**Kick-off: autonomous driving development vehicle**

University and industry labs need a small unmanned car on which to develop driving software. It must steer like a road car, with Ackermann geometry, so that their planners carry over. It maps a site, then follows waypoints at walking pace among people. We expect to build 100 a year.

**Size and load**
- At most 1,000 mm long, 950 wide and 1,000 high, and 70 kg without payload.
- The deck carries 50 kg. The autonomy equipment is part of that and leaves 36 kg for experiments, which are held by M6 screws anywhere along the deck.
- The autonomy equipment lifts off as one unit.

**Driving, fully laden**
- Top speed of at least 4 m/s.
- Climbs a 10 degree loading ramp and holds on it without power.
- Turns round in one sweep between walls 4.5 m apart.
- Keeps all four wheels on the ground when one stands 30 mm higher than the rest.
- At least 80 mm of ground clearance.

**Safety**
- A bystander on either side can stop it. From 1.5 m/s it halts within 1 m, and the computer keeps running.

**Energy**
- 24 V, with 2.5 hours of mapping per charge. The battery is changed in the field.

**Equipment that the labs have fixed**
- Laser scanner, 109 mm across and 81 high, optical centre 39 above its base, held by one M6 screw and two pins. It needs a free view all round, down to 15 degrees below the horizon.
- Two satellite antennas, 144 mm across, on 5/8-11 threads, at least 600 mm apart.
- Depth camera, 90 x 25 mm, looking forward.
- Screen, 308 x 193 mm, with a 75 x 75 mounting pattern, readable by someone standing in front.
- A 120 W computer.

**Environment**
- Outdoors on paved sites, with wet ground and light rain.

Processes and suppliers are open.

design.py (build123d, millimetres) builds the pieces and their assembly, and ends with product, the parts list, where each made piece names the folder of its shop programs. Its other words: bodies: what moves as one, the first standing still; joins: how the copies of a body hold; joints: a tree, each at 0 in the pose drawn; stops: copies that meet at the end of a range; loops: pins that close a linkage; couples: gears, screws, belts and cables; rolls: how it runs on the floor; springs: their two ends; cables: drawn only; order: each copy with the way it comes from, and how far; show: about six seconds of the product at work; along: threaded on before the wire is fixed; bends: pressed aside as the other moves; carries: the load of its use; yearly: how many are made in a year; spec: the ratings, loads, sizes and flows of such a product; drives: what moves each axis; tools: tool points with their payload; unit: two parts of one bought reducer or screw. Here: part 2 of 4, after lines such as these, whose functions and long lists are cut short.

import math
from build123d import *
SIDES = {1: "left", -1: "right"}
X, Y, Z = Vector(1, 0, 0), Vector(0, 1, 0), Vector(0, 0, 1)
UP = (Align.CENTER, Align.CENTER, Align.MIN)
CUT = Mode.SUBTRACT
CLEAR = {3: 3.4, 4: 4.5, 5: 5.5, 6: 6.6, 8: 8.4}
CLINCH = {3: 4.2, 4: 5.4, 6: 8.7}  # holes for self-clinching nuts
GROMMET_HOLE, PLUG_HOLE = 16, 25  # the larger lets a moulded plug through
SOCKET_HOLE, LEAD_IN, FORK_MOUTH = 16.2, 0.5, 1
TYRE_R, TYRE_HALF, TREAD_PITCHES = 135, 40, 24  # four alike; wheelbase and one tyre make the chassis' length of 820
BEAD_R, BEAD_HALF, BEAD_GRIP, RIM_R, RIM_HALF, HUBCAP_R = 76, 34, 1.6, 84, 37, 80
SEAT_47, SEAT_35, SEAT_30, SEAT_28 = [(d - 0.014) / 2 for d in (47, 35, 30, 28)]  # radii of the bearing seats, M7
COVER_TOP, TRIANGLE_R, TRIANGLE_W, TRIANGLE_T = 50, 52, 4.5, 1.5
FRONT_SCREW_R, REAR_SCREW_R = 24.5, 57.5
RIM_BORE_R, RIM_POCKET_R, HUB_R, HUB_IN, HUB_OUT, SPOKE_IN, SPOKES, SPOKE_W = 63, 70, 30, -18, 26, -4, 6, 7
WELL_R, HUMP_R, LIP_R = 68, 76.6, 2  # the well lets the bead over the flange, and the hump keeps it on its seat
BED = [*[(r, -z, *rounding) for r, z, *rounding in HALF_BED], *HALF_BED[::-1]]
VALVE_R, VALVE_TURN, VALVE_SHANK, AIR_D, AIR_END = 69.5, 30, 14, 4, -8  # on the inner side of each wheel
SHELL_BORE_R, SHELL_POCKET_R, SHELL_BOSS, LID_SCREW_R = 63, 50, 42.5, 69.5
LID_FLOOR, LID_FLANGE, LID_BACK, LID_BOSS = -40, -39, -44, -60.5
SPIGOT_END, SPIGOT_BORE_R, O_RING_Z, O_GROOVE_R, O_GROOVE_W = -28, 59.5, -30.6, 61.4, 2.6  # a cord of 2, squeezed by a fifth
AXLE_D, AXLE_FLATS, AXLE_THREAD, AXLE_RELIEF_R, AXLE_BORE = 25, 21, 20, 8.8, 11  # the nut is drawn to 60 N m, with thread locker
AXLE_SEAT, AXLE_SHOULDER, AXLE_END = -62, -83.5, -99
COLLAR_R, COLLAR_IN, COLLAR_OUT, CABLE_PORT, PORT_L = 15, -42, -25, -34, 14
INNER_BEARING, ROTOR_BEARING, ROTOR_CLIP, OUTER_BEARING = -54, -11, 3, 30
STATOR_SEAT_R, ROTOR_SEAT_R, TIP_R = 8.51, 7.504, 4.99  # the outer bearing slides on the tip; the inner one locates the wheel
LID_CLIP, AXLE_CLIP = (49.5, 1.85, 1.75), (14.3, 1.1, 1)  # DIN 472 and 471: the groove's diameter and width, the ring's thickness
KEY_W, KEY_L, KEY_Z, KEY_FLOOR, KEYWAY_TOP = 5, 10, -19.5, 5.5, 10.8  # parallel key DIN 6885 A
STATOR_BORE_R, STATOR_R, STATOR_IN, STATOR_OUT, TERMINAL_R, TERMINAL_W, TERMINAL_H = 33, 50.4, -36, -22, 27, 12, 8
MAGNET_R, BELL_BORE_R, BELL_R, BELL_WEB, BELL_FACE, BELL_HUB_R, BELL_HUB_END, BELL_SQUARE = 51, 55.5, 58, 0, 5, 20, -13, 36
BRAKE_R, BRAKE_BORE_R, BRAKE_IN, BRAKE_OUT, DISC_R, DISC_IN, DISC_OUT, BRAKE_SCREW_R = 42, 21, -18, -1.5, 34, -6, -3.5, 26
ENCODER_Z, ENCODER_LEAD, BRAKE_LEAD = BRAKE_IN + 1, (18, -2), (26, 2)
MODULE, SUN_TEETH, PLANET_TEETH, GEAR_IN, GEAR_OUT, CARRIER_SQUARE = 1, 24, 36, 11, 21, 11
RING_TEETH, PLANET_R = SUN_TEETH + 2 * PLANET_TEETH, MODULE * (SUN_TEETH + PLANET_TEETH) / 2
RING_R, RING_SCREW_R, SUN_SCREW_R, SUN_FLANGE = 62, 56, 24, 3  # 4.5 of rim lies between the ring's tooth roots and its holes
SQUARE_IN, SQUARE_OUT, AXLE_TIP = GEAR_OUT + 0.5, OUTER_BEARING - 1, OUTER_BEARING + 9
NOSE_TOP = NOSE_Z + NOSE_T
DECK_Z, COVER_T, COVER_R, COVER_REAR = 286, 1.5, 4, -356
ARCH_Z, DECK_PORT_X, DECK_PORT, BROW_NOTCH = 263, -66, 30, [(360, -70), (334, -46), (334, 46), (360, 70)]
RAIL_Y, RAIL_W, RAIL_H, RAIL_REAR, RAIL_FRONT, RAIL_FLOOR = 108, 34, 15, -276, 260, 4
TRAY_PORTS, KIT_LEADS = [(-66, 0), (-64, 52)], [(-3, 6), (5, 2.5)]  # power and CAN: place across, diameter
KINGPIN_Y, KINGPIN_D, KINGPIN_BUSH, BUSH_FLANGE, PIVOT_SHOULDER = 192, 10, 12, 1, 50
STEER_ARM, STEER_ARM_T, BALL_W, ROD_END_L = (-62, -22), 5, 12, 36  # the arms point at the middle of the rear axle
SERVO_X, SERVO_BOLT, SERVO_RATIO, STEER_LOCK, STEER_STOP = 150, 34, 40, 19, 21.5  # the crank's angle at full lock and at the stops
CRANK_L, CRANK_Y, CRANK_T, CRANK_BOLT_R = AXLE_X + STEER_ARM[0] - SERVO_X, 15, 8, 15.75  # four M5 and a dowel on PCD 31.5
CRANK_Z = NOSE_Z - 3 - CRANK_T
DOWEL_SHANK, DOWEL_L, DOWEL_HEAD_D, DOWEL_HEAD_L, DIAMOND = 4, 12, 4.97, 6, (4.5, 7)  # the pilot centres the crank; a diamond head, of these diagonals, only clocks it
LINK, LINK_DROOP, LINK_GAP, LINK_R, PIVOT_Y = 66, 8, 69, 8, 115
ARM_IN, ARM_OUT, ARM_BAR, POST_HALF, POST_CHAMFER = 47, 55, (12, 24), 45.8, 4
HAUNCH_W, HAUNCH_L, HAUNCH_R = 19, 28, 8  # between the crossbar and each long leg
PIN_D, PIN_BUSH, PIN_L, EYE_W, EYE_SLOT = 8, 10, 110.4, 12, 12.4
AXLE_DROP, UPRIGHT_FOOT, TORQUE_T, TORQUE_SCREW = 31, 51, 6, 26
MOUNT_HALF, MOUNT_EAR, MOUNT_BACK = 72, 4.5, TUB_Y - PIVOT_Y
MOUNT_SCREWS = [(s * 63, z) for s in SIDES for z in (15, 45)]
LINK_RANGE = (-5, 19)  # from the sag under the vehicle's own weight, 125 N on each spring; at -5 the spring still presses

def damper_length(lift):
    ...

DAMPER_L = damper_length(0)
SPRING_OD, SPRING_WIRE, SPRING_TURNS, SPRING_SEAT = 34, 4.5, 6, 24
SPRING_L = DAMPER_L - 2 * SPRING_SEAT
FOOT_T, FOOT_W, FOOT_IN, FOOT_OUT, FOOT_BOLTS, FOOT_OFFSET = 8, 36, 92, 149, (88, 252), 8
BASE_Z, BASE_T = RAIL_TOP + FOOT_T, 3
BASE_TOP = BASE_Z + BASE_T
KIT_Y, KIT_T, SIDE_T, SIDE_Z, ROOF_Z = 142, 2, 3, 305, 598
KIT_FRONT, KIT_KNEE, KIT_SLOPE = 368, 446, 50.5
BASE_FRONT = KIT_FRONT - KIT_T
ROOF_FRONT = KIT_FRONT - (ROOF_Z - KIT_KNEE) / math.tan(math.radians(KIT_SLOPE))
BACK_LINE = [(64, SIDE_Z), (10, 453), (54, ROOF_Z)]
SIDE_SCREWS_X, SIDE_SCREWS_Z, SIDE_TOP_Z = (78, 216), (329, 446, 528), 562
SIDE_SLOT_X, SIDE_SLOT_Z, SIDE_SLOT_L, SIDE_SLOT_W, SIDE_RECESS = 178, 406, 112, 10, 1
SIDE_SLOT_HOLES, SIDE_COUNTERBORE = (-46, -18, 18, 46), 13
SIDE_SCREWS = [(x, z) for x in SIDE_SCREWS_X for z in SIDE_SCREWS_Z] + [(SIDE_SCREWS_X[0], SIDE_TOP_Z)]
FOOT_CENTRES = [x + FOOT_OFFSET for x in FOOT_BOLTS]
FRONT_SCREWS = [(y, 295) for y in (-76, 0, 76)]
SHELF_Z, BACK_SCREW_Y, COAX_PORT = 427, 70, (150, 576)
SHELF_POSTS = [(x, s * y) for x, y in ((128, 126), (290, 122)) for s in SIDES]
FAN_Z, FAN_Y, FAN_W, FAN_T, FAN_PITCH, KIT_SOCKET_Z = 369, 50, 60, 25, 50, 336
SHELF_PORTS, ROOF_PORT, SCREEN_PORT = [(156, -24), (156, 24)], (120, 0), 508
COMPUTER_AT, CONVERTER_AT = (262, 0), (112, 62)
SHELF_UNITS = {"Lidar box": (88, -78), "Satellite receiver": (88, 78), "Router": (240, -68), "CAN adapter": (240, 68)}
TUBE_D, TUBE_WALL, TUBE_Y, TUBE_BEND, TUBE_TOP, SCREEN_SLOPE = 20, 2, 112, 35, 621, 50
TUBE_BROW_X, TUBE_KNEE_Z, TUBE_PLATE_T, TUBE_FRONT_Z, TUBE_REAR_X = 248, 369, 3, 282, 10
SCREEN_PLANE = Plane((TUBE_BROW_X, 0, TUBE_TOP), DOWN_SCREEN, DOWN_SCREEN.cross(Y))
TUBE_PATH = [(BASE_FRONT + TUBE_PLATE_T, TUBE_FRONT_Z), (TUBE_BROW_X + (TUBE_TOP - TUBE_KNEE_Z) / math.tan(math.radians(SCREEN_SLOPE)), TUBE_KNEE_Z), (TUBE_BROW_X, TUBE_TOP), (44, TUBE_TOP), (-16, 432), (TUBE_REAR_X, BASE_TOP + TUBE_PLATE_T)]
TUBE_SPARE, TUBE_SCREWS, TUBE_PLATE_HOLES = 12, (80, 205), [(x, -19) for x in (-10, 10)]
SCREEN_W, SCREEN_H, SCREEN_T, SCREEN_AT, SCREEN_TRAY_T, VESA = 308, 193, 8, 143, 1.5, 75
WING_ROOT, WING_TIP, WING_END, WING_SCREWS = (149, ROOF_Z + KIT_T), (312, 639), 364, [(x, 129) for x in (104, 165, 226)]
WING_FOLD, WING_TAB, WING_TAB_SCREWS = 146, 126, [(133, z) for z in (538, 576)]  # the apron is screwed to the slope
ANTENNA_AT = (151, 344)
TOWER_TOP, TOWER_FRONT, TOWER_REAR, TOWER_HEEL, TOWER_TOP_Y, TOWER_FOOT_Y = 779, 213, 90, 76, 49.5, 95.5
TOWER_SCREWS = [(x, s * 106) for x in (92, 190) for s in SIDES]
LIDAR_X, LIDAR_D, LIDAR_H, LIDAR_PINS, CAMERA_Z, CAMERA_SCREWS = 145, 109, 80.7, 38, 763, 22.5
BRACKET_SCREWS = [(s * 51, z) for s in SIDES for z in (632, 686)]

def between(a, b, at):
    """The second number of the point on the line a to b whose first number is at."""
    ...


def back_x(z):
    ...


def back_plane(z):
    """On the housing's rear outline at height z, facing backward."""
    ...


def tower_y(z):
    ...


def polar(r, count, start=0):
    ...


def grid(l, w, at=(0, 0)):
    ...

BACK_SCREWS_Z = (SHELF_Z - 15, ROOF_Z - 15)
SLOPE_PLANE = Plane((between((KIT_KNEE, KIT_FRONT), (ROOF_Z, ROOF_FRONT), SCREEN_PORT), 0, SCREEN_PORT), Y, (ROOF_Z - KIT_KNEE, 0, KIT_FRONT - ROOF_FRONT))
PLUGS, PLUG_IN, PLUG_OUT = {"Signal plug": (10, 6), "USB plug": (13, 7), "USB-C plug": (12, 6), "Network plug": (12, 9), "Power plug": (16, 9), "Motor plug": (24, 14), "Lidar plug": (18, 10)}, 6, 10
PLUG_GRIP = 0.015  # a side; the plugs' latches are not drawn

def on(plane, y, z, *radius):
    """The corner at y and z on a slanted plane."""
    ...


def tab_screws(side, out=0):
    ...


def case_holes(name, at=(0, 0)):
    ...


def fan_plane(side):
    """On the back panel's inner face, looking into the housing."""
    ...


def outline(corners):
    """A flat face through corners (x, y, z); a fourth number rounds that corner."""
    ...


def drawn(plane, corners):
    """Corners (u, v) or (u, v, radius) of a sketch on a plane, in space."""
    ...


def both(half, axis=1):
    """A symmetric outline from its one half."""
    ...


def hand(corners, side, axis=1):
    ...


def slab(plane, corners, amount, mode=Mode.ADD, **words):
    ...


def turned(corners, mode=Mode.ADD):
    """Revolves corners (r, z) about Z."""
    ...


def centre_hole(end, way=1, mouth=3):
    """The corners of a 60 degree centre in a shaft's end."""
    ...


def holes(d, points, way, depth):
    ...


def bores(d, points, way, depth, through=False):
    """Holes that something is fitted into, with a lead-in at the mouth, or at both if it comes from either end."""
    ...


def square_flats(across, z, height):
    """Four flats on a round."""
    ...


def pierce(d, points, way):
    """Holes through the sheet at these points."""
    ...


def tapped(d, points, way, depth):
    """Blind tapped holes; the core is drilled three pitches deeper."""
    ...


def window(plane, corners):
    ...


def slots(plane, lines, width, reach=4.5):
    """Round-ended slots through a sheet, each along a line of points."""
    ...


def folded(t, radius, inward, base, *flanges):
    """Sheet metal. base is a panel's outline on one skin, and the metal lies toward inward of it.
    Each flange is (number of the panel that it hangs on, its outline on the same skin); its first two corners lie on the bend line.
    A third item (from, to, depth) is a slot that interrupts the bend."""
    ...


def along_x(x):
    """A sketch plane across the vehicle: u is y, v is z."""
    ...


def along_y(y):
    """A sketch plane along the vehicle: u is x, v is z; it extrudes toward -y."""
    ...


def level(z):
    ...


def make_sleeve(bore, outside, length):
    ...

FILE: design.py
HUB_SPACER, AXLE_SPACER = (15.2, 20, HUB_OUT - HUB_IN - 22), (AXLE_D + 0.1, 2 * COLLAR_R, INNER_BEARING - AXLE_SEAT)


def make_hub_spacer():
    return make_sleeve(*HUB_SPACER)


def valve_place(face):
    return (*polar(VALVE_R, 1, VALVE_TURN)[0], face)


def valve_way(face, depth):
    """The valve's thread in the wheel's inner face, and the passage from it into the well."""
    tapped(8, [valve_place(face)], Z, depth)
    holes(AIR_D, [valve_place(face)], Z, AIR_END - face)
    with Locations(valve_place(AIR_END)):
        Cone(AIR_D / 2, 0, 0.3 * AIR_D, align=UP, mode=CUT)


def make_front_rim():
    with BuildPart() as rim:
        bore = [(18, HUB_OUT), (SEAT_35, HUB_OUT - 0.5), (SEAT_35, HUB_OUT - 11), (15, HUB_OUT - 11), (15, HUB_IN + 11), (SEAT_35, HUB_IN + 11), (SEAT_35, HUB_IN + 0.5), (18, HUB_IN)]
        turned([*BED, (RIM_POCKET_R, RIM_HALF), (RIM_POCKET_R, HUB_OUT), *bore, (RIM_BORE_R, HUB_IN), (RIM_BORE_R, -RIM_HALF)])
        valve_way(-RIM_HALF, VALVE_SHANK + 2)
        with BuildSketch(level(HUB_IN)):
            Circle(RIM_BORE_R)
            Circle(HUB_R, mode=CUT)
        extrude(amount=SPOKE_IN - HUB_IN, mode=CUT)
        with BuildSketch(level(SPOKE_IN)) as windows:
            Circle(RIM_BORE_R - 1)
            Circle(HUB_R + 1, mode=CUT)
            with PolarLocations(0, SPOKES):
                Rectangle(RIM_R, SPOKE_W, align=(Align.MIN, Align.CENTER), mode=CUT)
            fillet(windows.vertices(), 9)
        extrude(amount=HUB_OUT - SPOKE_IN, mode=CUT)
        tapped(3, [(*p, HUB_OUT) for p in polar(FRONT_SCREW_R, 3)], -Z, 8)
    return rim.part


def triangle(r, blunt):
    """A triangle with one corner on +x, its corners cut back to flats of this width."""
    return [(*Vector(r - blunt * math.sqrt(3) / 2, s * blunt / 2).rotate(Axis.Z, 120 * k),)[:2] for k in range(3) for s in (-1, 1)]


def make_wheel_cover(screws, seat):
    with BuildPart() as cover:
        turned([(HUBCAP_R - 3, RIM_HALF), (HUBCAP_R, RIM_HALF), (HUBCAP_R, RIM_HALF + 1.5), (72, 45.5, 3), (30, 47.5), (0, 47.5), (0, 44.5), (30, 44.5), (70.5, 42.8)])
        with BuildSketch(level(44.5)):
            Polygon(*triangle(62, 5), align=None)
            with PolarLocations(0, 3):
                Polygon((20, -19), (66, -13), (67, 0), (66, 13), (20, 19), align=None)
        extrude(amount=COVER_TOP - 46.3)
        slab(level(45), triangle(62, 5), COVER_TOP - 45)
        with BuildSketch(level(COVER_TOP)):  # the groove for the insert
            Polygon(*triangle(TRIANGLE_R + 1, 2), align=None)
            Polygon(*triangle(TRIANGLE_R - 2 * TRIANGLE_W - 1, 0.5), align=None, mode=CUT)
        extrude(amount=-TRIANGLE_T, mode=CUT)
        with Locations(*[(*p, seat) for p in screws]):
            Cylinder(5, 45 - seat, align=UP)
        holes(CLEAR[3], [(*p, seat) for p in screws], Z, 5)
        holes(6.5, [(*p, seat + 4) for p in screws], Z, 30)
    return cover.part


def make_front_wheel_cover():
    return make_wheel_cover(polar(FRONT_SCREW_R, 3), HUB_OUT)


def make_rear_wheel_cover():
    return make_wheel_cover(polar(REAR_SCREW_R, 6, 30), RIM_HALF)


def make_triangle_insert():
    with BuildPart() as insert:
        slab(Plane.XY, triangle(TRIANGLE_R, 2), TRIANGLE_T)
        slab(Plane.XY, triangle(TRIANGLE_R - 2 * TRIANGLE_W, 0.5), TRIANGLE_T, CUT)
    return insert.part


# Chassis: rear suspension and hub motors; the origin of mount, wishbone and upright lies on a pivot, and y points outward


def damper_way(plane, z, sign, height):
    """The window for the spring, with a notch for the damper's eye on the pivot at z."""
    half = [(EYE_SLOT / 2, z - sign * 12, 4), (EYE_SLOT / 2, z + sign * 11), (28, z + sign * 11, 8), (28, z + sign * height, 12)]
    return outline(drawn(plane, both(half, 0)))


def make_suspension_mount():
    with BuildPart() as mount:
        slab(along_y(MOUNT_BACK + MOUNT_EAR), both([(POST_HALF, -12), (MOUNT_HALF, 6, 6), (MOUNT_HALF, 54, 6), (POST_HALF, LINK_GAP + 16)], 0), MOUNT_EAR)
        slab(along_y(LINK_R), both([(POST_HALF, -12), (POST_HALF, LINK_GAP + 16)], 0), LINK_R - MOUNT_BACK)
        chamfer(mount.edges().filter_by(Axis.X).group_by(Axis.Y)[-1], POST_CHAMFER)
        extrude(damper_way(along_y(LINK_R), LINK_GAP, -1, 57), 30, dir=-Y, mode=CUT)
        bores(PIN_D, [(POST_HALF, 0, z) for z in (0, LINK_GAP)], -X, 2 * POST_HALF)
        holes(CLEAR[6], [(x, MOUNT_BACK, z) for x, z in MOUNT_SCREWS], Y, MOUNT_EAR)
    return mount.part


def make_upright():
    with BuildPart() as upright:
        slab(along_y(LINK_R), both([(32, -UPRIGHT_FOOT, 8), (POST_HALF, -18, 8), (POST_HALF, LINK_GAP + LINK_R)], 0), 2 * LINK_R)
        chamfer(upright.edges().filter_by(Axis.X).group_by(Axis.Z)[-1], POST_CHAMFER)
        extrude(damper_way(along_y(LINK_R), 0, 1, 57), 2 * LINK_R, dir=-Y, mode=CUT)
        bores(PIN_D, [(POST_HALF, 0, z) for z in (0, LINK_GAP)], -X, 2 * POST_HALF)
        bores(AXLE_D, [(0, LINK_R, -AXLE_DROP)], -Y, 2 * LINK_R)
        holes(5, [(s * TORQUE_SCREW, -LINK_R, -AXLE_DROP) for s in SIDES], Y, 2 * LINK_R)
    return upright.part


def make_wishbone():
    with BuildPart() as arm:
        haunch = [(ARM_IN, ARM_BAR[1] + HAUNCH_L, HAUNCH_R), (ARM_IN - HAUNCH_W, ARM_BAR[1], HAUNCH_R)]
        half = [(ARM_IN, -LINK_R), (ARM_OUT, -LINK_R), (ARM_OUT, LINK + LINK_R), (ARM_IN, LINK + LINK_R), *haunch]
        slab(level(-LINK_R), [(ARM_IN, ARM_BAR[0], 4.5), *both(half, 0), (-ARM_IN, ARM_BAR[0], 4.5)], 2 * LINK_R)
        with BuildSketch(along_x(0)):
            SlotCenterPoint((LINK / 2, 0), (0, 0), 2 * LINK_R)
        extrude(amount=ARM_OUT, both=True, mode=Mode.INTERSECT)
        for s in SIDES:
            bores(PIN_BUSH, [(s * ARM_IN, y, 0) for y in (0, LINK)], s * X, ARM_OUT - ARM_IN)
    return arm.part


def make_pivot_pin():
    with BuildPart() as pin:
        r, end = PIN_D / 2 - 0.01, PIN_L / 2
        turned(both([(0, end), (r - 0.4, end), (r, end - 0.4)]))
        for s in SIDES:
            tapped(5, [(0, 0, s * end)], -s * Z, 12)
    return pin.part


def flatted_hole(play, z, depth):
    """The hole for the motor axle's two flats."""
    with BuildSketch(level(z)) as hole:
        Circle((AXLE_D + play) / 2)
        Rectangle(AXLE_FLATS + play, 2 * AXLE_D, mode=Mode.INTERSECT)
    extrude(hole.sketch, depth, mode=CUT)


def make_torque_plate():
    with BuildPart() as torque:
        with BuildSketch():
            RectangleRounded(2 * TORQUE_SCREW + 16, 37, 12)
        extrude(amount=TORQUE_T)
        flatted_hole(0.3, 0, TORQUE_T)
        holes(CLEAR[5], [(s * TORQUE_SCREW, 0, 0) for s in SIDES], Z, TORQUE_T)
    return torque.part


AXLE_FLAT_END, AXLE_BORE_END = AXLE_SEAT - 2 * LINK_R + 1, CABLE_PORT + PORT_L / 2
AXLE_INNER_HALF = [(AXLE_THREAD / 2 - 1, AXLE_END), (AXLE_THREAD / 2, AXLE_END + 1), (AXLE_THREAD / 2, AXLE_SHOULDER), (AXLE_D / 2 - 1, AXLE_SHOULDER), (AXLE_D / 2 - 0.01, AXLE_SHOULDER + 1),
                   (AXLE_D / 2 - 0.01, INNER_BEARING - 1), (AXLE_D / 2, INNER_BEARING), (AXLE_D / 2, COLLAR_IN), (COLLAR_R, COLLAR_IN)]
AXLE_OUTER_HALF = [(TIP_R - LEAD_IN, AXLE_TIP), (TIP_R, AXLE_TIP - LEAD_IN), (TIP_R, SQUARE_OUT), (ROTOR_SEAT_R - 1, SQUARE_OUT), (ROTOR_SEAT_R - 0.02, SQUARE_OUT - 1), (ROTOR_SEAT_R - 0.02, ROTOR_CLIP + 3), (ROTOR_SEAT_R, ROTOR_CLIP + 2),
                   (ROTOR_SEAT_R, ROTOR_BEARING), (STATOR_SEAT_R - 0.3, ROTOR_BEARING), (STATOR_SEAT_R, ROTOR_BEARING - 0.3), (STATOR_SEAT_R, COLLAR_OUT), (COLLAR_R, COLLAR_OUT)]


def ring_groove(inside, outside, z, width):
    turned([(inside, z), (outside, z), (outside, z + width), (inside, z + width)], CUT)


def key_outline(spare, depth, mode):
    with BuildSketch(along_x(KEY_FLOOR)) as key:
        with Locations((0, KEY_Z)):
            SlotOverall(KEY_L + spare, KEY_W, rotation=90)
    extrude(key.sketch, depth, mode=mode)


def make_motor_axle():
    with BuildPart() as axle:
        turned([*centre_hole(AXLE_END, -1, AXLE_BORE + 2)[::-1], *AXLE_INNER_HALF, *AXLE_OUTER_HALF[::-1], *centre_hole(AXLE_TIP)])
        ring_groove(AXLE_RELIEF_R, AXLE_D, AXLE_SHOULDER - 3, 3)
        ring_groove(AXLE_CLIP[0] / 2, AXLE_D, ROTOR_CLIP, AXLE_CLIP[1])
        holes(AXLE_BORE, [(0, 0, AXLE_END)], Z, AXLE_BORE_END - AXLE_END)
        with BuildSketch(along_x(0)):  # the cores' way out, deburred and potted
            with Locations((0, CABLE_PORT)):
                SlotOverall(PORT_L, AXLE_BORE, rotation=90)
        extrude(amount=COLLAR_R, mode=CUT)
        key_outline(0.2, KEY_W, CUT)
        for s in SIDES:
            slab(along_x(s * AXLE_FLATS / 2), both([(AXLE_D, AXLE_SHOULDER), (AXLE_D, AXLE_FLAT_END)], 0), s * 3, CUT)
        square_flats(CARRIER_SQUARE, SQUARE_IN, SQUARE_OUT - SQUARE_IN)
    return axle.part


def make_axle_spacer():
    return make_sleeve(*AXLE_SPACER)


CARRIER_RIM = [(STATOR_BORE_R - LEAD_IN, STATOR_IN), (STATOR_BORE_R - 0.02, STATOR_IN + LEAD_IN), (STATOR_BORE_R - 0.02, STATOR_OUT), (STATOR_BORE_R + 2, STATOR_OUT), (STATOR_BORE_R + 2, BRAKE_IN)]
CARRIER_NOSE_R, CARRIER_END = 9.4, ROTOR_BEARING - 0.1  # the nose traps the carrier between the axle's collar and the bell's bearings
CARRIER_HUB = [(BRAKE_BORE_R - 0.02, BRAKE_IN), (BRAKE_BORE_R - 0.02, ENCODER_Z - 0.3), (BRAKE_BORE_R - 0.3, ENCODER_Z), (13.4, ENCODER_Z), (13.4, BELL_HUB_END - 1),
               (CARRIER_NOSE_R, BELL_HUB_END - 1), (CARRIER_NOSE_R, CARRIER_END)]
CARRIER_INSIDE = [(STATOR_BORE_R - 3, STATOR_IN), (STATOR_BORE_R - 3, COLLAR_OUT), (9, COLLAR_OUT), (8.5, COLLAR_OUT + LEAD_IN), (8.5, CARRIER_END)]
BRAKE_SCREWS, SUN_SCREWS, RING_SCREWS = polar(BRAKE_SCREW_R, 3, 60), polar(SUN_SCREW_R, 4), polar(RING_SCREW_R, 6)


def make_stator_carrier():
    web = BRAKE_IN - COLLAR_OUT
    with BuildPart() as carrier:
        turned([*CARRIER_RIM, *CARRIER_HUB, *CARRIER_INSIDE[::-1]])
        slab(level(STATOR_IN), both([(TERMINAL_R, TERMINAL_W / 2), (STATOR_R, TERMINAL_W / 2)]), TERMINAL_H, CUT)  # clocks the stator by its terminal block
        slab(level(COLLAR_OUT), both([(0, KEY_W / 2), (KEYWAY_TOP, KEY_W / 2)]), 2 * web, CUT)
        holes(CLEAR[4], [(*p, COLLAR_OUT) for p in BRAKE_SCREWS], Z, web)
        holes(4, [(*p, COLLAR_OUT) for p in (ENCODER_LEAD, BRAKE_LEAD)], Z, web + 1)  # the leads are potted in these
    return carrier.part


BELL_END = STATOR_IN - 1
BELL_INSIDE = [(BELL_BORE_R + LEAD_IN, BELL_END), (BELL_BORE_R, BELL_END + LEAD_IN), (BELL_BORE_R, STATOR_OUT + 1), (BELL_BORE_R - 1, STATOR_OUT + 1)]
BELL_SEAT = [(SEAT_28 + LEAD_IN, BELL_FACE), (SEAT_28, BELL_FACE - LEAD_IN), (SEAT_28, ROTOR_BEARING), (12, ROTOR_BEARING), (12, BELL_HUB_END)]


def make_rotor_bell():
    with BuildPart() as bell:
        turned([(BELL_R, BELL_FACE), (BELL_R, BELL_END), *BELL_INSIDE, (BELL_BORE_R - 1, BELL_WEB), (BELL_HUB_R, BELL_WEB), (BELL_HUB_R, BELL_HUB_END), *BELL_SEAT[::-1]])
        square_flats(BELL_SQUARE, BELL_HUB_END, BELL_WEB - BELL_HUB_END)  # for the brake's disc
        holes(4, [(*p, BELL_WEB) for p in SUN_SCREWS], Z, BELL_FACE - BELL_WEB)
    return bell.part


SHELL_INSIDE = [(SHELL_BORE_R + 0.6, -BEAD_HALF), (SHELL_BORE_R, 1.5 - BEAD_HALF), (SHELL_BORE_R, GEAR_IN - 1), (RING_R, GEAR_IN), (RING_R, GEAR_OUT), (SHELL_POCKET_R, GEAR_OUT), (SHELL_POCKET_R, OUTER_BEARING),
                (SEAT_30 + LEAD_IN, OUTER_BEARING), (SEAT_30, OUTER_BEARING + LEAD_IN), (SEAT_30, AXLE_TIP), (13, AXLE_TIP), (13, AXLE_TIP + 1)]
SHELL_BED = [(BEAD_R - 1, -BEAD_HALF), (BEAD_R, 1 - BEAD_HALF), *BED[3:]]
SHELL_FACE = [(24, RIM_HALF), (18.5, SHELL_BOSS)]


def make_motor_shell():
    with BuildPart() as shell:
        turned([*SHELL_BED, *SHELL_FACE, (0, SHELL_BOSS), (0, AXLE_TIP + 1), *SHELL_INSIDE[::-1]])
        tapped(4, [(*p, -BEAD_HALF) for p in polar(LID_SCREW_R, 6)], Z, 9)
        tapped(3, [(*p, RIM_HALF) for p in polar(REAR_SCREW_R, 6, 30)], -Z, 7)
        tapped(4, [(*p, GEAR_OUT) for p in RING_SCREWS], Z, 8)
        valve_way(-BEAD_HALF, VALVE_SHANK - 3)
    return shell.part


LID_RIM = [(SHELL_BORE_R - LEAD_IN, SPIGOT_END), (SHELL_BORE_R - 0.02, SPIGOT_END - LEAD_IN), (SHELL_BORE_R - 0.02, -BEAD_HALF), (RIM_R, -BEAD_HALF, LIP_R), (RIM_R, LID_FLANGE)]
LID_FACE = [(SHELL_BORE_R, LID_FLANGE), (SHELL_BORE_R - 5, LID_BACK), (34, LID_BACK), (28, LID_BOSS)]
LID_SEAT = [(SEAT_47 + LEAD_IN, LID_BOSS), (SEAT_47, LID_BOSS + LEAD_IN), (SEAT_47, COLLAR_IN), (20.5, COLLAR_IN)]
LID_INSIDE = [(SPIGOT_BORE_R, SPIGOT_END), (SPIGOT_BORE_R, LID_FLOOR + 2.5), (SPIGOT_BORE_R - 2.5, LID_FLOOR), (20.5, LID_FLOOR)]

def make_motor_lid():
    with BuildPart() as lid:
        turned([*LID_RIM, *LID_FACE, *LID_SEAT, *LID_INSIDE[::-1]])
        ring_groove(O_GROOVE_R, RIM_R, O_RING_Z - O_GROOVE_W / 2, O_GROOVE_W)
        ring_groove(COLLAR_R, LID_CLIP[0] / 2, INNER_BEARING - LID_CLIP[1], LID_CLIP[1])
        holes(CLEAR[4], [(*p, LID_FLANGE) for p in polar(LID_SCREW_R, 6)], Z, 6)
        holes(CLEAR[8], [valve_place(LID_FLANGE)], Z, 6)
    return lid.part


# Kit


def make_kit_foot():
    with BuildPart() as foot:
        slab(Plane.XY, both([(FOOT_W / 2, FOOT_IN - RAIL_Y, 3), (FOOT_W / 2, FOOT_OUT - RAIL_Y, 3)], 0), FOOT_T)
        holes(CLEAR[6], [(-FOOT_OFFSET, 0, 0)], Z, FOOT_T)
    return foot.part


def make_kit_base():
    with BuildPart() as base:
        floor = both([(BASE_FRONT - BASE_T, KIT_Y, 2), (62, KIT_Y), (40, 130), (-12, 130, 4), (-12, 84, 4), (40, 84), (62, 60, 8)])
        sides = [(0, hand([(66, KIT_Y, BASE_Z), (230, KIT_Y, BASE_Z), (230, KIT_Y, 340, 4), (66, KIT_Y, 340, 4)], s)) for s in SIDES]
        add(folded(BASE_T, BASE_T, Z, drawn(level(BASE_Z), floor), *sides, (0, drawn(along_x(BASE_FRONT - BASE_T), [(-126, BASE_Z), *both([(126, BASE_Z), (126, 264, 3), (85, 264, 3), (85, 288, 3)], 0)[:-1]]))))
        pierce(CLEAR[6], [(x, s * RAIL_Y, BASE_Z) for x in FOOT_BOLTS for s in SIDES], Z)
        pierce(CLEAR[4], [(*p, BASE_Z) for p in case_holes("Computer", COMPUTER_AT) + [p for s in SIDES for p in case_holes("Converter", (CONVERTER_AT[0], s * CONVERTER_AT[1]))]], Z)
        pierce(CLEAR[4], [(*p, BASE_Z) for p in SHELF_POSTS], Z)
        slots(level(BASE_Z), [[(x, s * 98), (x, s * 116)] for s in SIDES for x in (*range(146, 227, 10), *range(304, 345, 10))], 6)  # air inlets
        slots(level(BASE_Z), [[(351, y - 16), (351, y + 16)] for y in range(-66, 67, 44)], 7)
        pierce(CLINCH[4], [(x, s * KIT_Y, SIDE_SCREWS_Z[0]) for x in SIDE_SCREWS_X for s in SIDES], Y)
        pierce(CLINCH[4], [(BASE_FRONT, y, z) for y, z in FRONT_SCREWS] + [(BASE_FRONT, s * (TUBE_Y + v), TUBE_FRONT_Z + u) for s in SIDES for u, v in TUBE_PLATE_HOLES], X)
        pierce(CLINCH[4], [(TUBE_REAR_X + u, s * (TUBE_Y + v), BASE_Z) for s in SIDES for u, v in TUBE_PLATE_HOLES], Z)
    return base.part


def make_housing():
    rear = BACK_LINE[2][0]
    with BuildPart() as housing:
        slope = [(ROOF_FRONT, -KIT_Y, ROOF_Z), *both([(ROOF_FRONT, KIT_Y, ROOF_Z), (KIT_FRONT, KIT_Y, KIT_KNEE)])[:-1]]
        front = drawn(along_x(KIT_FRONT), [(-KIT_Y, KIT_KNEE), *both([(KIT_Y, KIT_KNEE), (KIT_Y, 302), (84, 302, 2), (84, 288, 2)], 0)[:-1]])
        cheeks = [(0, hand([(64, KIT_Y, ROOF_Z), (232, KIT_Y, ROOF_Z), (232, KIT_Y, 516, 4), (64, KIT_Y, 516, 4)], s)) for s in SIDES]
        tail = [(rear, -100, ROOF_Z), (rear, 100, ROOF_Z), *[(back_x(ROOF_Z - 24), y, ROOF_Z - 24, 4) for y in (100, -100)]]
        add(folded(KIT_T, KIT_T, -Z, both([(rear, KIT_Y, ROOF_Z), (ROOF_FRONT, KIT_Y, ROOF_Z)]), (0, slope), (1, front), *cheeks, (0, tail)))
        pierce(CLEAR[4], [(KIT_FRONT, y, z) for y, z in FRONT_SCREWS], X)
        pierce(CLINCH[4], [(*p, ROOF_Z) for p in TOWER_SCREWS + WING_SCREWS + hand(WING_SCREWS, -1)], Z)
        pierce(PLUG_HOLE, [(*ROOF_PORT, ROOF_Z)], Z)
        pierce(PLUG_HOLE, [SLOPE_PLANE.origin], SLOPE_PLANE.z_dir)
        for s in SIDES:
            pierce(CLINCH[4], [(x, s * KIT_Y, z) for x, z in SIDE_SCREWS if z > SIDE_SCREWS_Z[1]], Y)
            pierce(CLINCH[4], tab_screws(s), SLOPE_PLANE.z_dir)
            pierce(24, [(COAX_PORT[0], s * KIT_Y, COAX_PORT[1])], Y)
            pierce(CLINCH[4], [back_plane(BACK_SCREWS_Z[1]).origin + Y * s * BACK_SCREW_Y], back_plane(BACK_SCREWS_Z[1]).z_dir)
    return housing.part


def make_shelf():
    rear = back_x(SHELF_Z)
    with BuildPart() as shelf:
        top = SHELF_Z + KIT_T
        rims = [(0, hand([(60, KIT_Y, SHELF_Z), (320, KIT_Y, SHELF_Z), (320, KIT_Y, 456, 4), (60, KIT_Y, 456, 4)], s)) for s in SIDES]
        low = SHELF_Z - 24
        inner = back_plane(SHELF_Z - 1).z_dir * -KIT_T
        root = rear + inner.X - inner.Z * (back_x(SHELF_Z) - back_x(SHELF_Z - 1))
        tail = [(root, -100, SHELF_Z), (root, 100, SHELF_Z), *[(root + back_x(low) - rear, y, low, 4) for y in (100, -100)]]
        add(folded(KIT_T, KIT_T, Z, both([(root, 100, SHELF_Z), (44, 100, SHELF_Z), (60, KIT_Y, SHELF_Z), (320, KIT_Y, SHELF_Z)]), *rims, (0, tail)))
        pierce(CLINCH[4], [(x, s * KIT_Y, SIDE_SCREWS_Z[1]) for x in SIDE_SCREWS_X for s in SIDES], Y)
        pierce(CLINCH[4], [back_plane(BACK_SCREWS_Z[0]).origin + Y * s * BACK_SCREW_Y for s in SIDES], back_plane(BACK_SCREWS_Z[0]).z_dir)
        pierce(CLEAR[4], [(*p, top) for name, at in SHELF_UNITS.items() for p in case_holes(name, at)], Z)
        pierce(CLEAR[4], [(*p, top) for p in SHELF_POSTS], Z)
        pierce(PLUG_HOLE, [(*p, top) for p in SHELF_PORTS], Z)
        slots(level(top), [[(x, -12), (x, 32)] for x in range(196, 307, 10)], 5)  # vents
    return shelf.part


def make_back_panel():
    half, low = KIT_Y + SIDE_T, BASE_TOP + 6
    with BuildPart() as panel:
        (knee_x, knee), (top_x, _) = BACK_LINE[1:]
        upper = [(knee_x, -half, knee), (knee_x, half, knee), (top_x, half, ROOF_Z, 2), (top_x, -half, ROOF_Z, 2)]
        add(folded(SIDE_T, SIDE_T, back_plane(low).z_dir, both([(back_x(low), half, low, 2), (knee_x, half, knee)]), (0, upper)))
        for z in BACK_SCREWS_Z:
            pierce(CLEAR[4], [back_plane(z).origin + Y * s * BACK_SCREW_Y for s in SIDES], back_plane(z).z_dir)
        pierce(SOCKET_HOLE, [back_plane(KIT_SOCKET_Z).origin], back_plane(KIT_SOCKET_Z).z_dir)
        for fan in map(fan_plane, SIDES):  # the outlets lie in the overhang, out of the rain
            slots(fan, [[(u, -reach), (u, reach)] for u in range(-24, 25, 8) for reach in [math.sqrt(26 ** 2 - u ** 2)]], 5)
            pierce(CLEAR[4], [fan.from_local_coords(p) for p in grid(FAN_PITCH, FAN_PITCH)], fan.z_dir)
    return panel.part


def make_left_side_panel():
    face = KIT_Y + SIDE_T
    with BuildPart() as panel:
        notches = [c for x in FOOT_CENTRES for c in ((x - 18.5, SIDE_Z), (x - 18.5, BASE_Z + 0.5), (x + 18.5, BASE_Z + 0.5), (x + 18.5, SIDE_Z))]
        slab(along_y(face), [BACK_LINE[0], *notches, (KIT_FRONT, SIDE_Z, 2), (KIT_FRONT, KIT_KNEE, 4), (ROOF_FRONT, ROOF_Z, 4), BACK_LINE[2], (*BACK_LINE[1], 4)], SIDE_T)
        pierce(CLEAR[4], [(x, face, z) for x, z in SIDE_SCREWS + [(SIDE_SLOT_X + u, SIDE_SLOT_Z) for u in SIDE_SLOT_HOLES]], Y)
        pierce(GROMMET_HOLE, [(COAX_PORT[0], face, COAX_PORT[1])], Y)
        holes(SIDE_COUNTERBORE, [(x, face, SIDE_SCREWS_Z[2]) for x in SIDE_SCREWS_X], -Y, SIDE_RECESS)
        slots(along_y(face), [[(SIDE_SLOT_X + s * (SIDE_SLOT_L - SIDE_SLOT_W) / 2, SIDE_SLOT_Z) for s in SIDES]], SIDE_SLOT_W, SIDE_RECESS)
    return panel.part


def make_right_side_panel():
    return mirror(make_left_side_panel(), Plane.XZ)


def make_left_wing():
    (y0, z0), (y1, z1) = WING_ROOT, WING_TIP
    b, c, d = Vector(203, y1, z1), Vector(97, y1, z1), Vector(90, y0, z0)
    seat = SLOPE_PLANE.offset(KIT_T)
    low, high = (Vector(on(seat, WING_FOLD, z)) for z in (525, z0 - 8))
    front = Plane(high, b - high, (b - high).cross(low - high))
    a = Vector(on(front, y0, z0))
    rear = Plane(d, c - d, (c - d).cross(Z))
    top = Plane(d, X, X.cross(c - d))

    def rise(y):
        return between(WING_ROOT, WING_TIP, y)

    def flat(plane, p):
        return (*plane.to_local_coords(Vector(p)),)[:2]

    with BuildPart() as wing:
        root = [(d.X + 5, y0, z0), (a.X - 6, y0, z0), (a.X - 6, 118, z0, 4), (d.X + 5, 118, z0, 4)]
        pad = [(c.X + 5, y1, z1), (b.X - 5, y1, z1), (b.X - 7, WING_END, z1, 4), (c.X + 8, WING_END, z1, 4)]
        apron = [on(front, y, rise(y)) for y in (y0 + 4, y1 - 4)] + [on(front, y1, z1 - 5), on(front, WING_END, z1 - 3, 3), on(front, WING_END, z1 - 10, 3), on(front, 172, 525, 6), (*low,), (*high,), on(front, y0, z0 - 8)]
        tab = [(*low,), (*high,), on(seat, WING_TAB, high.Z, 3), on(seat, WING_TAB, low.Z, 3)]
        skirt = [on(rear, y, rise(y)) for y in (y0 + 4, y1 - 4)] + [on(rear, y1, z1 - 6), on(rear, WING_END, z1 - 3, 2), on(rear, WING_END, z1 - 10, 3), on(rear, 262, 589, 10), on(rear, y0 + 4, 587, 4)]
        add(folded(KIT_T, KIT_T, -top.z_dir, [(*a,), (*b,), (*c,), (*d,)], (0, root), (0, pad), (0, apron, (14, 152, 5.2)), (0, skirt, (32, 146, 6.5)), (3, tab)))
        pierce(CLEAR[4], tab_screws(1), SLOPE_PLANE.z_dir)
        slots(front, [[flat(front, on(front, 166, 588)), flat(front, on(front, 296, 621))]], 4, 3)
        slots(top, [[flat(top, (x, y, rise(y))) for x, y in ((216, 180), (188, 286))]], 4, 3)
        slots(top, [[flat(top, (ANTENNA_AT[0], y, rise(y))) for y in (284, 296)]], 20, 3)
        pierce(CLEAR[4], [(*p, z0) for p in WING_SCREWS], Z)
        pierce(16.4, [(*ANTENNA_AT, z1)], Z)  # 5/8-11 antenna mount
    return wing.part


def make_right_wing():
    return mirror(make_left_wing(), Plane.XZ)


def make_tower():
    foot, waist = WING_ROOT[1], 699

    def side(x, z, *radius):
        return x, tower_y(z), z, *radius

    def heel(z):
        return between((TOWER_TOP, TOWER_REAR), (foot, TOWER_HEEL), z)

    with BuildPart() as tower:
        flank = [side(TOWER_REAR, TOWER_TOP), side(TOWER_FRONT - 6, TOWER_TOP), side(TOWER_FRONT - 4, TOWER_TOP - 8), side(TOWER_FRONT - 4, waist), side(TOWER_FRONT, waist), side(TOWER_FRONT, foot + 8), side(206, foot + 8), side(206, foot), side(174, foot), side(174, foot + 8),
                 side(108, foot + 8), side(108, foot), side(TOWER_HEEL, foot), side(heel(724), 724), side(heel(735) - 9, 730, 5), side(heel(735) - 9, 740, 5), side(heel(746), 746)]
        brow = drawn(along_x(TOWER_FRONT), [(-44, TOWER_TOP), *both([(44, TOWER_TOP), (48, TOWER_TOP - 8), (tower_y(waist) - 4, waist + 1, 2), (36, waist + 1)], 0)[:-1]])
        feet = [(k + 1, hand([side(a, foot), side(b, foot), (b, 115, foot, 4), (a, 115, foot, 4)], s)) for k, s in enumerate(SIDES) for a, b in ((TOWER_HEEL, 108), (174, 206))]
        braces = [(k + 1, hand([side(TOWER_FRONT, waist), side(TOWER_FRONT, foot + 8), (TOWER_FRONT, 44, foot + 8, 2), (TOWER_FRONT, 44, waist - 10, 6), (TOWER_FRONT, 36, waist - 1)], s)) for k, s in enumerate(SIDES)]
        add(folded(KIT_T, KIT_T, -Z, both([side(TOWER_REAR, TOWER_TOP), side(TOWER_FRONT, TOWER_TOP)]), *[(0, hand(flank, s), (20, 84, 4.5)) for s in SIDES], (0, brow), *feet, *braces))
        for s in SIDES:
            plane = Plane((0, s * TOWER_TOP_Y, TOWER_TOP), X, X.cross(Vector(0, s * (TOWER_TOP_Y - TOWER_FOOT_Y), TOWER_TOP - foot)))
            slots(plane, [[(x, -down), (x + 24, -down - 26), (x, -down - 52)] for x in range(102, 178, 25) for down in (21, 110)], 4.5, 3)
            holes(4, [plane.from_local_coords((heel(735) - 2, -45.5, -3))], plane.z_dir, 6)
            window(along_x(TOWER_FRONT), [(s * 59, 676, 1), (s * 59, 617, 2), (s * 80, 617, 2), (s * 64, 676, 1)])
            slots(along_x(TOWER_FRONT), [[(s * 42, 742), (s * 38, 713)], [(s * 29, 745), (s * 24, 713)]], 6, 3)
        window(along_x(TOWER_FRONT), both([(16, 747, 3), (9, 711, 3)], 0))
        pierce(CLEAR[4], [(*p, foot) for p in TOWER_SCREWS], Z)
        pierce(CLEAR[6], [(LIDAR_X, 0, TOWER_TOP)], Z)
        pierce(4.2, [(LIDAR_X + s * LIDAR_PINS, 0, TOWER_TOP) for s in SIDES], Z)
        pierce(CLEAR[3], [(TOWER_FRONT, s * CAMERA_SCREWS, CAMERA_Z) for s in SIDES], X)
        pierce(14, [(TOWER_FRONT, 0, CAMERA_Z)], X)  # takes the USB plug
        pierce(CLINCH[3], [(TOWER_FRONT, y, z) for y, z in BRACKET_SCREWS], X)
    return tower.part


def make_camera_bracket():
    with BuildPart() as bracket:
        half = [(43, 650), (43, 694, 3), (58, 694, 3), (58, 622, 3), (43, 622, 3), (43, 630, 3)]
        add(folded(KIT_T, KIT_T, X, drawn(along_x(TOWER_FRONT), both(half, 0)), (0, [(TOWER_FRONT, -40, 650), (TOWER_FRONT, 40, 650), (243, 40, 650, 3), (243, -40, 650, 3)])))
        pierce(CLEAR[3], [(TOWER_FRONT, y, z) for y, z in BRACKET_SCREWS], X)
        pierce(CLEAR[6], [(231, 0, 650)], Z)  # 1/4-20 for a second camera
    return bracket.part


def tube_corners(spare):
    """The guard tube's centre line, with so much to spare at both ends."""
    line = [Vector(x, 0, z) for x, z in TUBE_PATH]
    return [line[0] + (line[0] - line[1]).normalized() * spare, *line[1:-1], line[-1] + (line[-1] - line[-2]).normalized() * spare]


def make_guard_tube():
    with BuildPart() as tube:
        with BuildLine() as path:
            FilletPolyline(*tube_corners(TUBE_SPARE), radius=TUBE_BEND)
        with BuildSketch(Plane(path.wire() @ 0, z_dir=path.wire() % 0)):
            Circle(TUBE_D / 2)
            Circle(TUBE_D / 2 - TUBE_WALL, mode=CUT)
        sweep()
        (x0, z0), (x1, z1) = TUBE_PATH[0], TUBE_PATH[-1]
        slab(along_y(15), [(x0 - 30, z0 - 30), (x0, z0 - 30), (x0, z0 + 30), (x0 - 30, z0 + 30)], 30, CUT)
        slab(along_y(15), [(x1 - 30, z1 - 30), (x1 + 30, z1 - 30), (x1 + 30, z1), (x1 - 30, z1)], 30, CUT)
        holes(CLEAR[4], [SCREEN_PLANE.from_local_coords((u, -15)) for u in TUBE_SCREWS], Y, 30)
    return tube.part


def make_tube_foot():
    with BuildPart() as foot:
        slab(Plane.XY, both([(18, -26, 3), (18, 14, 3)], 0), TUBE_PLATE_T)
        holes(CLEAR[4], [(*p, 0) for p in TUBE_PLATE_HOLES], Z, TUBE_PLATE_T)
        holes(6, [(0, 0, 0)], Z, TUBE_PLATE_T)  # vent
    return foot.part


def make_screen_tray():
    """On the screen's plane: x runs down the screen, and the tubes' axes lie at z = 0."""
    half, back, t = TUBE_Y + TUBE_D / 2, TUBE_D / 2 + 1, SCREEN_TRAY_T
    top, bottom, rim = SCREEN_AT - SCREEN_H / 2 - 7, SCREEN_AT + SCREEN_H / 2 + 4, back + 15
    with BuildPart() as tray:
        lips = [(0, [(x, -116, back), (x, 116, back), (x, 116, rim), (x, -116, rim)]) for x in (top, bottom)]
        hooks = [(k + 1, [(x, -116, rim), (x, 116, rim), (x + way, 112, rim), (x + way, -112, rim)]) for k, (x, way) in enumerate(((top, 8), (bottom, -8)))]
        tabs = [(0, hand([(64, half, back), (221, half, back), (221, half, -8, 4), (64, half, -8, 4)], s)) for s in SIDES]
        add(folded(t, t, Z, both([(top, half, back), (bottom, half, back)]), *lips, *hooks, *tabs))
        pierce(CLEAR[4], [(u, s * half, 0) for u in TUBE_SCREWS for s in SIDES], Y)
        pierce(CLEAR[4], [(*p, back) for p in grid(VESA, VESA, (SCREEN_AT, 0))], Z)  # VESA 75
        window(level(back), both([(112, 24, 6), (150, 24, 6)]))
    return tray.part


# Bought parts


def make_round(corners):
    with BuildPart() as part:
        turned(corners)
    return part.part


def make_screw(d, length, button):
    head, high = (0.95 * d, 0.55 * d) if button else (0.75 * d + 0.5, d)
    with BuildPart() as screw:
        turned([(0, -length), (d / 2, -length), (d / 2, 0), (head, 0), *([(head, 0.15 * high), (0.75 * head, 0.7 * high), (0.45 * head, high)] if button else [(head, high)]), (0, high)])
        slab(level(high), polar(0.36 * d, 6), -0.55 * high, CUT)
    return screw.part


def make_nut(d, flats, high):
    with BuildPart() as nut:
        slab(Plane.XY, polar(flats / math.sqrt(3), 6), high)
        holes(d, [(0, 0, 0)], Z, high)
    return nut.part


def make_lock_nut(d, flats, high, collar=None):
    top = high + (collar or 0.3 * d)
    with BuildPart() as nut:
        add(make_nut(d, flats, high))
        turned([(d / 2, high), (0.47 * flats, high), (0.4 * flats, top), (d / 2, top)])
    return nut.part


def make_clinch_nut(d, outside, high):
    return make_round([(d / 2, -0.9), (CLINCH[d] / 2, -0.9), (CLINCH[d] / 2, 0), (outside / 2, 0), (outside / 2, high), (d / 2, high)])


def make_bearing_ring(bore, outside, width, inner):
    track = bore + 0.32 * (outside - bore)
    return make_sleeve(bore, track, width) if inner else make_sleeve(track + 0.5, outside, width)


def make_bush(bore, outside, length):
    r, flange = outside / 2 + 0.015, outside / 2 + 2.5
    return make_round([(bore / 2 + 0.025, BUSH_FLANGE), (flange, BUSH_FLANGE), (flange, 0), (r, 0), (r, 0.8 - length), (r - 0.3, -length), (bore / 2 + 0.025, -length)])


def make_shoulder_screw(length):
    r = KINGPIN_D / 2 - 0.015
    with BuildPart() as screw:
        turned([(0, -length - 13), (3.2, -length - 13), (4, -length - 12.2), (4, -length), (r - 0.3, -length), (r, 0.3 - length), (r, 0), (8, 0), (8, 6.4), (7.4, 7), (0, 7)])
        slab(level(7), polar(2.9, 6), -4, CUT)
    return screw.part


def make_grommet(t, hole, *leads):
    """An open grommet, or a split one that closes round these leads (place, diameter)."""
    seat, lip, bore = hole / 2, hole / 2 + 0.7, 0 if leads else hole / 2 - 2
    with BuildPart() as grommet:
        turned([(bore, -2.5), (seat - 0.5, -2.5), (lip, -1), (lip, 0), (seat, 0), (seat, t), (lip + 1, t), (lip + 1, t + 1.5), (bore, t + 1.5)])
        for x, d in leads:
            holes(d, [(x, 0, -2.5)], Z, t + 4)
    return grommet.part


def make_deck_grommet():
    with BuildPart() as grommet:
        for z, high, half in ((0, 3, DECK_PORT / 2 + 3), (-COVER_T, COVER_T, DECK_PORT / 2), (-COVER_T - 1.5, 1.5, DECK_PORT / 2 + 1)):
            slab(level(z), both([(-half, half, 3), (half, half, 3)]), high)
        slab(level(-2), both([(-12, 12, 2), (12, 12, 2)]), 8, CUT)
        for y, d in KIT_LEADS:  # a membrane closes round the leads
            holes(d + 0.2, [(0, y, -4)], Z, 3)
    return grommet.part


def tyre_section(inset):
    with BuildSketch(Plane.XZ) as section:
        with BuildLine():
            bead, wall, shoulder = (RIM_R - 1, BEAD_HALF - inset), (101, TYRE_HALF - inset), (116 - 0.6 * inset, 36.5 - 0.8 * inset)
            ThreePointArc(shoulder, (TYRE_R - inset, 0), (shoulder[0], -shoulder[1]))
            for s in SIDES:
                ThreePointArc(*[(r, s * z) for r, z in (bead, wall, shoulder)])
            Polyline(bead, (BEAD_R - BEAD_GRIP, bead[1]), (BEAD_R - BEAD_GRIP, -bead[1]), (bead[0], -bead[1]))
        make_face()
    return section.sketch


TREAD_GROOVE, SHOULDER_GROOVE = ((-44, 5), (-6, 15), (14, 34)), (127.4, 23)  # the swept grooves, and a fine one that joins them on each shoulder


def make_tyre():
    with BuildPart() as tread:
        for s in SIDES:
            a, b, c = [Vector(u + 7 * s, s * v) for u, v in TREAD_GROOVE]
            step = (c - a).normalized().cross(Z) * 0.9
            with BuildSketch(along_x(108)):
                with BuildLine():
                    for k in SIDES:
                        ThreePointArc(a + step * k, b + step * k, c + step * k)
                    for end in (a, c):
                        Line(end + step, end - step)
                make_face()
            extrude(amount=30)
        revolve(tyre_section(1.5).rotate(Axis.Z, 180), Axis.Z, mode=CUT)
    with BuildPart() as tyre:
        revolve(tyre_section(0), Axis.Z)
        revolve(tyre_section(7), Axis.Z, mode=CUT)
        for s in SIDES:
            ring_groove(SHOULDER_GROOVE[0], TYRE_R, s * SHOULDER_GROOVE[1], s)
        with PolarLocations(0, TREAD_PITCHES):
            add(tread.part, mode=CUT)
    return tyre.part


def make_stator():
    middle, stack = (STATOR_IN + STATOR_OUT) / 2, STATOR_OUT - STATOR_IN
    with BuildPart() as stator:
        turned([(STATOR_BORE_R, STATOR_IN), (37, STATOR_IN), (37, STATOR_OUT), (STATOR_BORE_R, STATOR_OUT)])
        with PolarLocations(0, 18):
            with Locations((43, 0, middle)):
                Box(13, 6, stack)
                Box(10, 11.5, stack + 5)
            with Locations((STATOR_R - 1.5, 0, middle)):
                Box(2, 14, stack)
        slab(level(STATOR_IN), both([(TERMINAL_R, TERMINAL_W / 2 - 0.1), (STATOR_BORE_R + 1, TERMINAL_W / 2 - 0.1)]), TERMINAL_H - 0.5)
    return stator.part


def make_key():
    with BuildPart() as key:
        key_outline(0, KEY_W, Mode.ADD)
    return key.part


def make_circlip(bore, outside, t):
    with BuildPart() as clip:
        add(make_sleeve(bore, outside, t))
        slab(Plane.XY, both([(0, 1), (outside, 4)]), t, CUT)
    return clip.part


def make_brake_body():
    """Coil, springs and armature behind the disc, and the end plate in front of it."""
    with BuildPart() as brake:
        turned([(BRAKE_BORE_R, BRAKE_IN), (BRAKE_R, BRAKE_IN), (BRAKE_R, BRAKE_OUT), (BRAKE_BORE_R, BRAKE_OUT)])
        ring_groove(BRAKE_BORE_R, DISC_R + 1, DISC_IN - 0.1, DISC_OUT - DISC_IN + 0.2)
        holes(4, [(*p, BRAKE_IN) for p in BRAKE_SCREWS], Z, 8)
    return brake.part


def make_brake_disc():
    half = BELL_SQUARE / 2 + 0.05
    with BuildPart() as disc:
        turned([(0, DISC_IN), (DISC_R, DISC_IN), (DISC_R, DISC_OUT), (0, DISC_OUT)])
        slab(level(DISC_IN), both([(-half, half, 8), (half, half, 8)]), DISC_OUT - DISC_IN, CUT)
    return disc.part


def pitch_radius(teeth):
    """The gears are drawn just short of their pitch circles."""
    return MODULE * teeth / 2 - 0.1


def make_sun_gear():
    flange, r, pilot = BELL_FACE + SUN_FLANGE, pitch_radius(SUN_TEETH), ROTOR_CLIP + 0.1
    with BuildPart() as sun:  # its pilot in the bell's bearing seat also retains the bearings
        turned([(8, BELL_FACE), (12, BELL_FACE), (12, pilot), (SEAT_28 - 0.3, pilot), (SEAT_28 - 0.01, pilot + 0.3), (SEAT_28 - 0.01, BELL_FACE), (SUN_SCREW_R + 5, BELL_FACE), (SUN_SCREW_R + 5, flange),
                (r - 1.2, flange), (r - 1.2, GEAR_IN), (r, GEAR_IN), (r, GEAR_OUT), (8, GEAR_OUT)])
        holes(CLEAR[4], [(*p, BELL_FACE) for p in SUN_SCREWS], Z, SUN_FLANGE)
    return sun.part


def make_planet_gear():
    r = pitch_radius(PLANET_TEETH)
    return make_round([(7, GEAR_IN), (r, GEAR_IN), (r, GEAR_OUT), (5.03, GEAR_OUT), (5.03, GEAR_IN + 1.7), (7, GEAR_IN + 1.7)])


def make_planet_carrier():
    with BuildPart() as carrier:
        slab(level(SQUARE_IN), [(*p, 6) for p in triangle(60, 24)], SQUARE_OUT - SQUARE_IN)
        with Locations(*[(*p, GEAR_IN + 0.3) for p in polar(PLANET_R, 3)]):
            Cylinder(5, GEAR_OUT - GEAR_IN + 1, align=UP)
            Cylinder(6.5, 1.2, align=UP)
        half = CARRIER_SQUARE / 2 - 0.005
        slab(level(SQUARE_IN), both([(-half, half), (half, half)]), SQUARE_OUT - SQUARE_IN, CUT)
    return carrier.part


def make_ring_gear():
    r, seat = pitch_radius(RING_TEETH) + 0.2, RING_R - 0.02
    with BuildPart() as ring:
        turned([(r, GEAR_IN), (seat, GEAR_IN), (seat, GEAR_OUT - LEAD_IN), (seat - LEAD_IN, GEAR_OUT), (r, GEAR_OUT)])
        holes(CLEAR[4], [(*p, GEAR_IN) for p in RING_SCREWS], Z, GEAR_OUT - GEAR_IN)
    return ring.part


def make_valve():
    with BuildPart() as valve:
        turned([(0, -VALVE_SHANK), (4, -VALVE_SHANK), (4, 0), (3.85, 0), (3.85, 16), (0, 16)])
        slab(Plane.XY, polar(11 / math.sqrt(3), 6), 4)
    return valve.part


def make_o_ring(bore, cord):
    with BuildPart() as ring:
        Torus((bore + cord) / 2, cord / 2)
    return ring.part


def make_dowel(d, length):
    return make_round([(0, 0), (d / 2 - 0.3, 0), (d / 2, 0.6), (d / 2, length - 0.6), (d / 2 - 0.3, length), (0, length)])


def make_diamond_pin():
    """The shank is pressed in up to the head, which is relieved along X, toward the pilot, so that it bears on two narrow lands."""
    shank, head, neck = DOWEL_SHANK / 2, DOWEL_HEAD_D / 2, DOWEL_L - DOWEL_HEAD_L
    with BuildPart() as pin:
        turned([(0, 0), (shank - 0.3, 0), (shank, 0.6), (shank, neck), (head, neck), (head, DOWEL_L - 1), (head - LEAD_IN, DOWEL_L), (0, DOWEL_L)])
        with BuildSketch(level(neck)):
            Circle(DOWEL_HEAD_D)
            Polygon(*[(u * DIAMOND[0] / 2, v * DIAMOND[1] / 2) for u, v in polar(1, 4)], align=None, mode=CUT)
        extrude(amount=DOWEL_HEAD_L, mode=CUT)
    return pin.part


def make_steering_gearbox():
    with BuildPart() as gearbox:
        slab(level(NOSE_TOP), both([(-40, 40, 6), (40, 40, 6)]), 5)
        turned([(0, NOSE_TOP), (35, NOSE_TOP), (35, 236), (0, 236)])
        turned([(0, NOSE_TOP), (20.05, NOSE_TOP), (20.05, 212), (30.05, 212), (30.05, 228), (4.05, 228), (4.05, 236), (0, 236)], CUT)
        holes(CLEAR[5], [(*p, NOSE_TOP) for p in grid(2 * SERVO_BOLT, 2 * SERVO_BOLT)], Z, 6)
    return gearbox.part


def make_steering_output():
    face = CRANK_Z + CRANK_T
    with BuildPart() as output:
        turned([(0, face - 6), (4.99, face - 6), (4.99, face), (20, face), (20, 212.05), (30, 212.05), (30, 227.9), (5, 227.9), (5, 218), (0, 218)])
        holes(5, [(*p, face) for p in polar(CRANK_BOLT_R, 4, 45)], Z, 10)
        holes(5.04, [(CRANK_BOLT_R, 0, face)], Z, 7)
    return output.part


def make_rod_end():
    with BuildPart() as eye:
        Cylinder(12, 9)
        revolve(outline(drawn(Plane.XY, [(10, 0), (10, 4.4), (22, 6.2), (ROD_END_L, 6.2), (ROD_END_L, 4), (19, 4), (19, 0)])), Axis.X)
        Sphere(7.95, mode=CUT)
    return eye.part


def make_rod_end_ball():
    with BuildPart() as ball:
        Sphere(7.9)
        Box(20, 20, BALL_W, mode=Mode.INTERSECT)
        Cylinder(4.1, BALL_W, mode=CUT)
    return ball.part


PISTON_Z, PISTON_H, DAMPER_TUBE, BUMP_L = 41, 4, 53, 12  # the rubber takes the last 4 of the stroke
DAMPER_STROKE = [damper_length(lift) - DAMPER_L for lift in reversed(LINK_RANGE)]

def damper_end(tip):
    """An eye and a spring seat, then the given outline (r, z) beyond them."""
    turned([(0, 5), (5.5, 5), (5.5, 16), (18, SPRING_SEAT - 3), (18, SPRING_SEAT), (12, SPRING_SEAT), (12, SPRING_SEAT + 1), *tip])
    Cylinder(8, EYE_W, rotation=(0, 90, 0))
    holes(PIN_D + 0.05, [(-EYE_W / 2, 0, 0)], X, EYE_W)


def make_damper_body():
    low, high = PISTON_Z + DAMPER_STROKE[0] - 1, PISTON_Z + PISTON_H + DAMPER_STROKE[1]
    with BuildPart() as body:
        damper_end([(10, SPRING_SEAT + 1), (10, DAMPER_TUBE), (4.05, DAMPER_TUBE), (4.05, high), (7.55, high), (7.55, low), (0, low)])
    return body.part


def make_damper_rod():
    tip = DAMPER_L - PISTON_Z
    with BuildPart() as rod:
        damper_end([(4, SPRING_SEAT + 1), (4, tip - PISTON_H), (7.5, tip - PISTON_H), (7.5, tip), (0, tip)])
    return rod.part


def make_bump_rubber():
    foot = SPRING_SEAT + 1
    return make_round([(4, foot), (10, foot), (10, foot + BUMP_L / 2), (8, foot + BUMP_L), (4, foot + BUMP_L)])


def make_coil_spring():
    r = (SPRING_OD - SPRING_WIRE) / 2
    with BuildPart() as spring:
        with BuildLine() as coil:
            Helix(SPRING_L / SPRING_TURNS, SPRING_L, r)
        with BuildSketch(Plane(coil.wire() @ 0, z_dir=coil.wire() % 0)):
            Circle(SPRING_WIRE / 2)
        sweep(is_frenet=True)
        Box(2 * SPRING_OD, 2 * SPRING_OD, SPRING_L, align=UP, mode=Mode.INTERSECT)  # ground ends
    return spring.part


def plug_outline(kind, grip=0):
    """One cut corner keys it."""
    w, h = (size / 2 + grip for size in PLUGS[kind])
    return [(-w, -h), (w, -h), (w, h - 2), (w - 2, h), (-w, h)]


def make_plug(kind):
    with BuildPart() as plug:
        slab(level(-PLUG_IN), plug_outline(kind, PLUG_GRIP), PLUG_IN + PLUG_OUT)
        chamfer(plug.edges().group_by(Axis.Z)[0], LEAD_IN)
    return plug.part
